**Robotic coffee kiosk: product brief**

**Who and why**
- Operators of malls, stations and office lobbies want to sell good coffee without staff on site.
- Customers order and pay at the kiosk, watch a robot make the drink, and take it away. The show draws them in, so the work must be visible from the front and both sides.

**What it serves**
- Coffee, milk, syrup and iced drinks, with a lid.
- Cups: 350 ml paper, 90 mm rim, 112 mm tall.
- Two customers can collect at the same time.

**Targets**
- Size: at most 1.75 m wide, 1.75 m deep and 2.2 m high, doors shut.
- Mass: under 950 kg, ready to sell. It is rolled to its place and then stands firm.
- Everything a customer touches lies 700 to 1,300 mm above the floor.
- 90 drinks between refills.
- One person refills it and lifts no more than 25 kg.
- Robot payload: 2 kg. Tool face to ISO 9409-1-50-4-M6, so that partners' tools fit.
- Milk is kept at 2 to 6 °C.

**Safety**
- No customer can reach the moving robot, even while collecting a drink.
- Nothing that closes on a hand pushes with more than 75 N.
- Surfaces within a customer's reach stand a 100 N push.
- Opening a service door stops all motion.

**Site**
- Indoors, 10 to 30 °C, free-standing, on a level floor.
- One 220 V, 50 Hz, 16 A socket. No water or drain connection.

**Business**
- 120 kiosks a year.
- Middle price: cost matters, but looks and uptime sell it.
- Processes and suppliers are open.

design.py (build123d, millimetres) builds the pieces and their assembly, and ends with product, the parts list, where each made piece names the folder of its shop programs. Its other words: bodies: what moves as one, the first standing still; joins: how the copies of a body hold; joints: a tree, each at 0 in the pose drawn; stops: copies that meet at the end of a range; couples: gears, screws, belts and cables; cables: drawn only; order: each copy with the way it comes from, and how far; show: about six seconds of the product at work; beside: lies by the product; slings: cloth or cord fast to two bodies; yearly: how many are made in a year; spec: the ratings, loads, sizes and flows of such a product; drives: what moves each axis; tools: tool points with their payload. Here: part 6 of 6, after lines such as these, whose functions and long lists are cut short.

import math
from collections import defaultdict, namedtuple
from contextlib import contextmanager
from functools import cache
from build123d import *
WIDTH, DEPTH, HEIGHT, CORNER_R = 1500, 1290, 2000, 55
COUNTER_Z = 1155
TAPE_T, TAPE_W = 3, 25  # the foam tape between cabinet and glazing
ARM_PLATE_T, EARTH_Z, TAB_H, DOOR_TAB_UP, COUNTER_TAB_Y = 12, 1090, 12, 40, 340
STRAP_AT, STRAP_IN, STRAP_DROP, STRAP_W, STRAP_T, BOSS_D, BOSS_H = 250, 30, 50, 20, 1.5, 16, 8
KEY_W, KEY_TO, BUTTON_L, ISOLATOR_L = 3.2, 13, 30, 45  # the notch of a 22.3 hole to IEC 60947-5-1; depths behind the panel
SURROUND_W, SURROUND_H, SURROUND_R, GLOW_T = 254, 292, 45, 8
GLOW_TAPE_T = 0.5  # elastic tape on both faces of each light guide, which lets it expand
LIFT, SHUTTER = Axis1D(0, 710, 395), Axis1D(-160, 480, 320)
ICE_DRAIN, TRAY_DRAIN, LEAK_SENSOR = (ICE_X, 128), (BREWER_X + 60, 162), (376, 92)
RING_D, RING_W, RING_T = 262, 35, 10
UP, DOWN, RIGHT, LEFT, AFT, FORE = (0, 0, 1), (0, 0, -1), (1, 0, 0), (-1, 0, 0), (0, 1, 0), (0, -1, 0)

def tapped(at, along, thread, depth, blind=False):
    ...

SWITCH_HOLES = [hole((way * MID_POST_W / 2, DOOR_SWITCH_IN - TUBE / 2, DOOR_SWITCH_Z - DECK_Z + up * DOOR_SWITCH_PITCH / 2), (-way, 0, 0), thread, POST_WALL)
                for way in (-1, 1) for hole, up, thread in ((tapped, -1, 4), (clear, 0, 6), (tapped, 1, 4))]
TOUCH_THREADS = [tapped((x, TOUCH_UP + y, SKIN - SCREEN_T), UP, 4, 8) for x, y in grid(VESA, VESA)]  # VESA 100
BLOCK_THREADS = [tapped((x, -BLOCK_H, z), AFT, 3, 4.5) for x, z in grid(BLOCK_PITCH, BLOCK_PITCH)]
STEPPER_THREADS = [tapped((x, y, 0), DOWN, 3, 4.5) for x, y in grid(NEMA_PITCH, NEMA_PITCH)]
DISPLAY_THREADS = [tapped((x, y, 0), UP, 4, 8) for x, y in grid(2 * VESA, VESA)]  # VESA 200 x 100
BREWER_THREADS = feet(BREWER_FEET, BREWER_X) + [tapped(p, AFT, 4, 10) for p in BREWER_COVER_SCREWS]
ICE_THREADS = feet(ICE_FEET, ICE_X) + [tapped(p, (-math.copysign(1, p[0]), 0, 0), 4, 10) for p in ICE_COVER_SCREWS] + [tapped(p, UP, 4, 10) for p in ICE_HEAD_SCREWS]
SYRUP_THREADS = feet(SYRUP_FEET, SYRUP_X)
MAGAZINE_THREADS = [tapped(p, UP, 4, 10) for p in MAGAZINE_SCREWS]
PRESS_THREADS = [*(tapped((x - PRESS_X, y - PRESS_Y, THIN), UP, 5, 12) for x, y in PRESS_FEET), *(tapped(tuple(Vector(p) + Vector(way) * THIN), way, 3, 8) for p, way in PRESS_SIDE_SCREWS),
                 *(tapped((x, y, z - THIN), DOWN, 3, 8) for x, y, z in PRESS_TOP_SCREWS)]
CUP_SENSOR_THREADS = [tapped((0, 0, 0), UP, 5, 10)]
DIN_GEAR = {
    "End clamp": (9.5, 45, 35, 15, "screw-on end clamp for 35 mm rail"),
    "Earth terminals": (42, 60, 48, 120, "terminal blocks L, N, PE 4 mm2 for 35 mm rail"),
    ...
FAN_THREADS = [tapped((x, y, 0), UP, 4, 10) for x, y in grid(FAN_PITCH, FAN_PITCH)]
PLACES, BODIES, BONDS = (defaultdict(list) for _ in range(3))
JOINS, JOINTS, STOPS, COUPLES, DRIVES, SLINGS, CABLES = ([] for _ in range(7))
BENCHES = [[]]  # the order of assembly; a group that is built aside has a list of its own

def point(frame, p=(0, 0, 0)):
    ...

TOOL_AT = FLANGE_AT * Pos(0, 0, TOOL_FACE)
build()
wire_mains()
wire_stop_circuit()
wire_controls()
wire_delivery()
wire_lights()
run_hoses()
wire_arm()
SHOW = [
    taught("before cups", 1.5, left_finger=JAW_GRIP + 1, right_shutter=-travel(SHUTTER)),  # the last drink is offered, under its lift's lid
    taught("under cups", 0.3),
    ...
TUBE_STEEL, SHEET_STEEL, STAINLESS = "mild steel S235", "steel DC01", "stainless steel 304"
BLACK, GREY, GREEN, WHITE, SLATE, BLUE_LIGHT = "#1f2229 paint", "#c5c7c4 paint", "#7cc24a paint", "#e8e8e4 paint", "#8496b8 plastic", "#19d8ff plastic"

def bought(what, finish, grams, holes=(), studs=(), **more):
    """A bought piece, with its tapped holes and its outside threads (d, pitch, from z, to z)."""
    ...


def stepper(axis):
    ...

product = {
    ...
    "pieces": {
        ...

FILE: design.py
        "Glazing tape": bought(f"double-sided structural foam tape {TAPE_W} x {TAPE_T}, 5.8 m", "black foam", 310, material="foam"),
        "Weld boss": bought("round weld nut M5, 16 x 8", BLACK, 11, [tapped((0, 0, 0), DOWN, 5, BOSS_H)], material=TUBE_STEEL),
        "Check strap": bought("door check strap, polyester webbing 20 x 1.5 with two eyelets, 3 kN", "black cloth", 15, material="fabric"),
        "Earth tab": bought("weld-on earth tab 6.3 with push-on receptacle", "tin", 2, material=TUBE_STEEL),
        "Switch target": bought("coded target for the door switch, self-adhesive", "#e0b020 plastic", 12),
        "Chamber sensor": bought("photoelectric cup sensor 24 V PNP, self-adhesive", "black plastic", 15),
        "Light grid sender": bought("safety light grid sender, type 4, 220 protected, beams 10 mm apart, 24 V", "black plastic", 90),
        "Light grid receiver": bought("safety light grid receiver, type 4, 220 protected, beams 10 mm apart, 24 V, two channels", "black plastic", 90),
        "Lead bush": bought("insulating bush 3.2 x 4.4 x 6.5, polyamide", "white plastic", 0.1),
        "Door switch": bought("coded safety door switch 24 V, two channels, 12 mm range", "#e0b020 plastic", 40),
        "Light outline": bought("LED neon strip 12 x 6, 12 V 40 W, blue, self-adhesive, 4.3 m", BLUE_LIGHT, 400, material="PVC"),
        "Touchscreen": bought("15.6 inch open-frame touchscreen 12 V 15 W with speaker and code reader", "black plastic", 2400, TOUCH_THREADS),
        "Touchscreen face": bought("15.6 inch open-frame touchscreen 12 V 15 W with speaker and code reader", "#b9c8d6 plastic", 200),
        "Display": bought("37 inch bar display 12 V 50 W", "black plastic", 6500, DISPLAY_THREADS),
        "Display face": bought("37 inch bar display 12 V 50 W", "#1b2440 plastic", 600),
        "Edge light": bought("LED edge light 60 x 8, 12 V 3 W, blue, self-adhesive", BLUE_LIGHT, 8),
        "Hatch tape": bought(f"double-sided foam tape {GLOW_TAPE_T} thick, trimmed to a frame {SURROUND_W} x {SURROUND_H}", "black foam", 11, material="foam"),
        "Ring tape": bought(f"double-sided foam tape {GLOW_TAPE_T} thick, trimmed to a ring {RING_D} across", "black foam", 9, material="foam"),
        "Light bar": bought("LED light bar 590, 12 V 8 W", "#fff3cf plastic", 180),
        "Downlight": bought("surface downlight 84, 12 V 6 W", "white plastic", 200),
        "Lamp magnet": {"bought": "MAGNET 15x3"},
        "Lift rail": bought(f"profile rail MGN12 x {LIFT.length} with MGN12H block", "steel", 260),
        "Lift block": bought(f"profile rail MGN12 x {LIFT.length} with MGN12H block", "steel", 54, BLOCK_THREADS),
        "Lift motor": bought(stepper(LIFT), "blackened steel", 470, STEPPER_THREADS),
        "Lift screw": bought(stepper(LIFT), "stainless steel", 220),
        "Lift nut": bought(stepper(LIFT), "brass", 12),
        "Shutter rail": bought(f"profile rail MGN12 x {SHUTTER.length} with MGN12H block", "steel", 195),
        "Shutter block": bought(f"profile rail MGN12 x {SHUTTER.length} with MGN12H block", "steel", 54, BLOCK_THREADS),
        "Shutter motor": bought(stepper(SHUTTER), "blackened steel", 470, STEPPER_THREADS),
        "Shutter screw": bought(stepper(SHUTTER), "stainless steel", 190),
        "Shutter nut": bought(stepper(SHUTTER), "brass", 12),
        "Shutter edge": bought("edge profile for 3 mm sheet with a 12 mm hollow bulb, food-grade EPDM, 190 long", "black rubber", 14, material="rubber EPDM"),
        "End sensor": bought("inductive proximity sensor 18 x 18, 24 V PNP, 5 mm on aluminium too", "#e07820 plastic", 25),
        "Lift switch": bought("inductive safety sensor 18 x 18, 24 V, two channels, PL d, 5 mm on aluminium too", "#e0b020 plastic", 30),
        "Brewer": bought("bean-to-cup brewer 220 V 2 kW, two boilers with thermostats and thermal fuses, release input", "#24262d paint", 43500, BREWER_THREADS),
        "Bean hoppers": bought("lift-off hopper set of the brewer with self-closing necks, for 2 kg of beans and two powders", "#3a302c plastic", 3700),
        "Brewer spout": bought("bean-to-cup brewer 220 V 2 kW, two boilers with thermostats and thermal fuses, release input", "chrome", 300),
        "Drip tray": bought("brewer drip tray with cup rest", "#2b3140 plastic", 900),
        "Ice maker": bought("nugget ice maker and dispenser 220 V 650 W, 90 kg a day, condenser air 300 m3/h in and out at the back", "stainless steel", 46000, ICE_THREADS),
        "Ice chute": bought("nugget ice maker and dispenser 220 V 650 W, 90 kg a day, condenser air 300 m3/h in and out at the back", "chrome", 250),
        "Duct gasket": bought("self-adhesive foam strip 10 x 6, 1 m", "dark grey foam", 6, material="foam"),
        "Drain": bought("weld-in drain 76 with 20 mm hose tail", "stainless steel", 90, material=STAINLESS),
        "Leak sensor": bought("leak sensor 24 V PNP, self-adhesive", "white plastic", 20),
        "Syrup unit": bought("four-channel syrup dispenser 220 V 100 W", "#e4e0dc paint", 15000),
        "Syrup pump base": bought("four-channel syrup dispenser 220 V 100 W", "#2c2622 paint", 4700, SYRUP_THREADS),
        "Syrup nozzles": bought("four-channel syrup dispenser 220 V 100 W", "chrome", 300),
        "Cup dispenser": bought("cup dispenser for 90 mm cups, 24 V 10 W, with stock sensor and magazine of 55", "black plastic", 1400, MAGAZINE_THREADS),
        "Cup magazine": bought("cup dispenser for 90 mm cups, 24 V 10 W, with stock sensor and magazine of 55", "clear", 250),
        "Lid dispenser": bought("lid dispenser for 90 mm lids, 24 V 10 W, with stock sensor and magazine of 120", "black plastic", 1400, MAGAZINE_THREADS),
        "Lid magazine": bought("lid dispenser for 90 mm lids, 24 V 10 W, with stock sensor and magazine of 120", "clear", 250),
        "Cup stack": bought("55 single-wall paper cups 90 mm, 350 ml, nesting at 6 mm", "white card", 550, prop=True),
        "Lid stack": bought("120 lids 90 mm", "black plastic", 360, prop=True),
        "Lid press": bought("electric lid press for 90 mm cups, with self-locking linear actuator 24 V 30 W, 60 mm, 40 N", "#3a3f48 paint", 4900, PRESS_THREADS),
        "Lid press ram": bought("electric lid press for 90 mm cups, with self-locking linear actuator 24 V 30 W, 60 mm, 40 N", "aluminium", 300),
        "Cup sensor": bought("photoelectric cup sensor 24 V on its stand", "aluminium", 120, CUP_SENSOR_THREADS),
        "Milk fridge": bought("milk fridge 16 l, 220 V 80 W, 2 to 6 C, with thermostat", "#d8d8d8 paint", 24000),
        "Water bottle": bought("water bottle 19 l, full", "#7fb8e6 plastic", 19700),
        "Water pump": bought("bottle pump 24 V 15 W with level sensor", "white plastic", 450),
        "Waste tank": bought("wide-mouth waste water canister 20 l with handle", "#d9d9d0 plastic", 1200),
        "Drain collector": bought("drain collector with six 20 mm hose tails and ultrasonic level sensor 24 V", "light grey plastic", 260),
        "Grounds bin": bought("grounds bin 15 l", "dark grey plastic", 1400),
        "Mounting rail": bought("top-hat rail EN 60715 TH 35-7.5, 380 long", "zinc steel", 130),
        "End clamp": bought(DIN_GEAR["End clamp"][4], "light grey plastic", DIN_GEAR["End clamp"][3]),
        "Fuse terminals": bought(DIN_GEAR["Fuse terminals"][4], "light grey plastic", DIN_GEAR["Fuse terminals"][3]),
        "Earth terminals": bought(DIN_GEAR["Earth terminals"][4], "light grey plastic", DIN_GEAR["Earth terminals"][3]),
        "Residual-current breaker": bought(DIN_GEAR["Residual-current breaker"][4], "light grey plastic", DIN_GEAR["Residual-current breaker"][3]),
        "Branch breakers": bought(DIN_GEAR["Branch breakers"][4], "light grey plastic", DIN_GEAR["Branch breakers"][3]),
        "Contactor": bought(DIN_GEAR["Contactor"][4], "light grey plastic", DIN_GEAR["Contactor"][3]),
        "Safety relay": bought(DIN_GEAR["Safety relay"][4], "#e0b020 plastic", DIN_GEAR["Safety relay"][3]),
        "Hatch relay": bought(DIN_GEAR["Hatch relay"][4], "#e0b020 plastic", DIN_GEAR["Hatch relay"][3]),
        "Logic controller": bought(DIN_GEAR["Logic controller"][4], "light grey plastic", DIN_GEAR["Logic controller"][3]),
        "Supply 48 V": bought(DIN_GEAR["Supply 48 V"][4], "aluminium", DIN_GEAR["Supply 48 V"][3]),
        "Supply 24 V": bought(DIN_GEAR["Supply 24 V"][4], "aluminium", DIN_GEAR["Supply 24 V"][3]),
        "Supply 12 V": bought(DIN_GEAR["Supply 12 V"][4], "aluminium", DIN_GEAR["Supply 12 V"][3]),
        "Arm controller": bought("six-axis motion controller, logic 24 V 10 W with stored turn counts, 48 V bus with 20 A fuse and brake chopper, CAN and Ethernet", "dark grey paint", 1300),
        "Computer": bought("fanless computer 12 V 25 W with cellular modem", "aluminium", 1200),
        "Fan": bought("filter fan 120 x 25, 12 V 3 W", "black plastic", 160, FAN_THREADS),
        "Mains gland": bought("cable gland M22 with strain relief", "black plastic", 15, studs=[(22, 1, 0, 12)]),
        "Cable entry": bought("push-in membrane cable entry plate 72 x 120, 45 ways, IP54", "grey rubber", 50, material="rubber EPDM"),
        "Arm socket": bought("keyed hybrid bulkhead socket M22 with a plug on each side, 60 V 25 A and CAN", "chrome", 90, studs=[(22, 1, 0, ARM_PLATE_T + 7)]),
        "Mains plug": bought("earthed mains plug 250 V 16 A", "black plastic", 70),
        "Grommet 50": bought("push-in rubber grommet for a 50 mm hole", "black rubber", 5, material="rubber EPDM"),
        "Grommet 40": bought("push-in rubber grommet for a 40 mm hole", "black rubber", 4, material="rubber EPDM"),
        "Grommet 16": bought("push-in rubber grommet for a 16 mm hole", "black rubber", 1, material="rubber EPDM"),
        "Grommet 12": bought("push-in rubber grommet for a 12 mm hole", "black rubber", 1, material="rubber EPDM"),
        "Grommet 10": bought("push-in rubber grommet for a 10 mm hole", "black rubber", 1, material="rubber EPDM"),
        "Toothed washer": bought("toothed lock washer DIN 6798 A 5.3", "zinc steel", 0.3),
        "Earth lug": bought("crimp ring terminal M5, 4 mm2", "tin", 2),
        "Isolator": bought("lockable two-pole isolator 230 V 25 A, 22 mm, shrouded, with PE through terminal", "#d02a1e plastic", 110, studs=[(22, 1, 0, ISOLATOR_L)]),
        "Stop button": bought("emergency stop button 22 mm, IP65, two channels", "#d02a1e plastic", 70, studs=[(22, 1, 0, BUTTON_L)]),
        "Reset switch": bought("key switch 22 mm, spring return, IP65", "chrome", 60, studs=[(22, 1, 0, BUTTON_L)]),
        "Button screw M3x8": {"bought": "ISO7380 M3x8", "finish": "stainless steel"},
        "Button screw M4x10": {"bought": "ISO7380 M4x10", "finish": "stainless steel"},
        "Button screw M4x16": {"bought": "ISO7380 M4x16", "finish": "stainless steel"},
        "Button screw M4x6": {"bought": "ISO7380 M4x6", "finish": "stainless steel"},
        "Button screw M4x8": {"bought": "ISO7380 M4x8", "finish": "stainless steel"},
        "Button screw M5x10": {"bought": "ISO7380 M5x10", "finish": "stainless steel"},
        "Button screw M5x8": {"bought": "ISO7380 M5x8", "finish": "stainless steel"},
        "Countersunk screw M3x12": {"bought": "ISO10642 M3x12", "finish": "stainless steel"},
        "Countersunk screw M3x8": {"bought": "ISO10642 M3x8", "finish": "stainless steel"},
        "Countersunk screw M4x12": {"bought": "ISO10642 M4x12", "finish": "stainless steel"},
        "Screw M2.5x16": {"bought": "ISO4762 M2.5x16"},
        "Screw M2.5x35": {"bought": "ISO4762 M2.5x35"},
        "Screw M2.5x6": {"bought": "ISO4762 M2.5x6"},
        "Screw M2.5x8": {"bought": "ISO4762 M2.5x8"},
        "Screw M3x10": {"bought": "ISO4762 M3x10"},
        "Screw M3x12": {"bought": "ISO4762 M3x12"},
        "Screw M3x14": {"bought": "ISO4762 M3x14"},
        "Screw M3x40": {"bought": "ISO4762 M3x40"},
        "Screw M3x6": {"bought": "ISO4762 M3x6"},
        "Screw M3x8": {"bought": "ISO4762 M3x8"},
        "Screw M4x10": {"bought": "ISO4762 M4x10"},
        "Screw M4x14": {"bought": "ISO4762 M4x14"},
        "Screw M4x16": {"bought": "ISO4762 M4x16"},
        "Screw M4x30": {"bought": "ISO4762 M4x30"},
        "Screw M4x8": {"bought": "ISO4762 M4x8"},
        "Screw M5x12": {"bought": "ISO4762 M5x12", "finish": "stainless steel"},
        "Screw M6x16": {"bought": "ISO4762 M6x16", "finish": "stainless steel"},
        "Screw M6x35": {"bought": "ISO4762 M6x35", "finish": "stainless steel"},
    },
    "bodies": dict(BODIES),
    "joins": JOINS,
    "joints": JOINTS,
    "stops": STOPS,
    "slings": SLINGS,
    "couples": COUPLES,
    "drives": DRIVES,
    "tools": [{"on": "Tool flange-1", "at": point(TOOL_AT), "payload_kg": 2}],
    "beside": ["Mains plug-1"],
    "cables": CABLES,
    "order": BENCHES[0],
    "show": SHOW,
    "spec": {"size": [None, None, HEIGHT], "grams": 850000, "volts": 220, "watts": 3500,
             "flows": [{"of": "water", "bar": 0, "in": [*ICE_DRAIN, COUNTER_Z - 2], "out": [*ICE_DRAIN, COUNTER_Z - 20], "bore": 12}]},
}
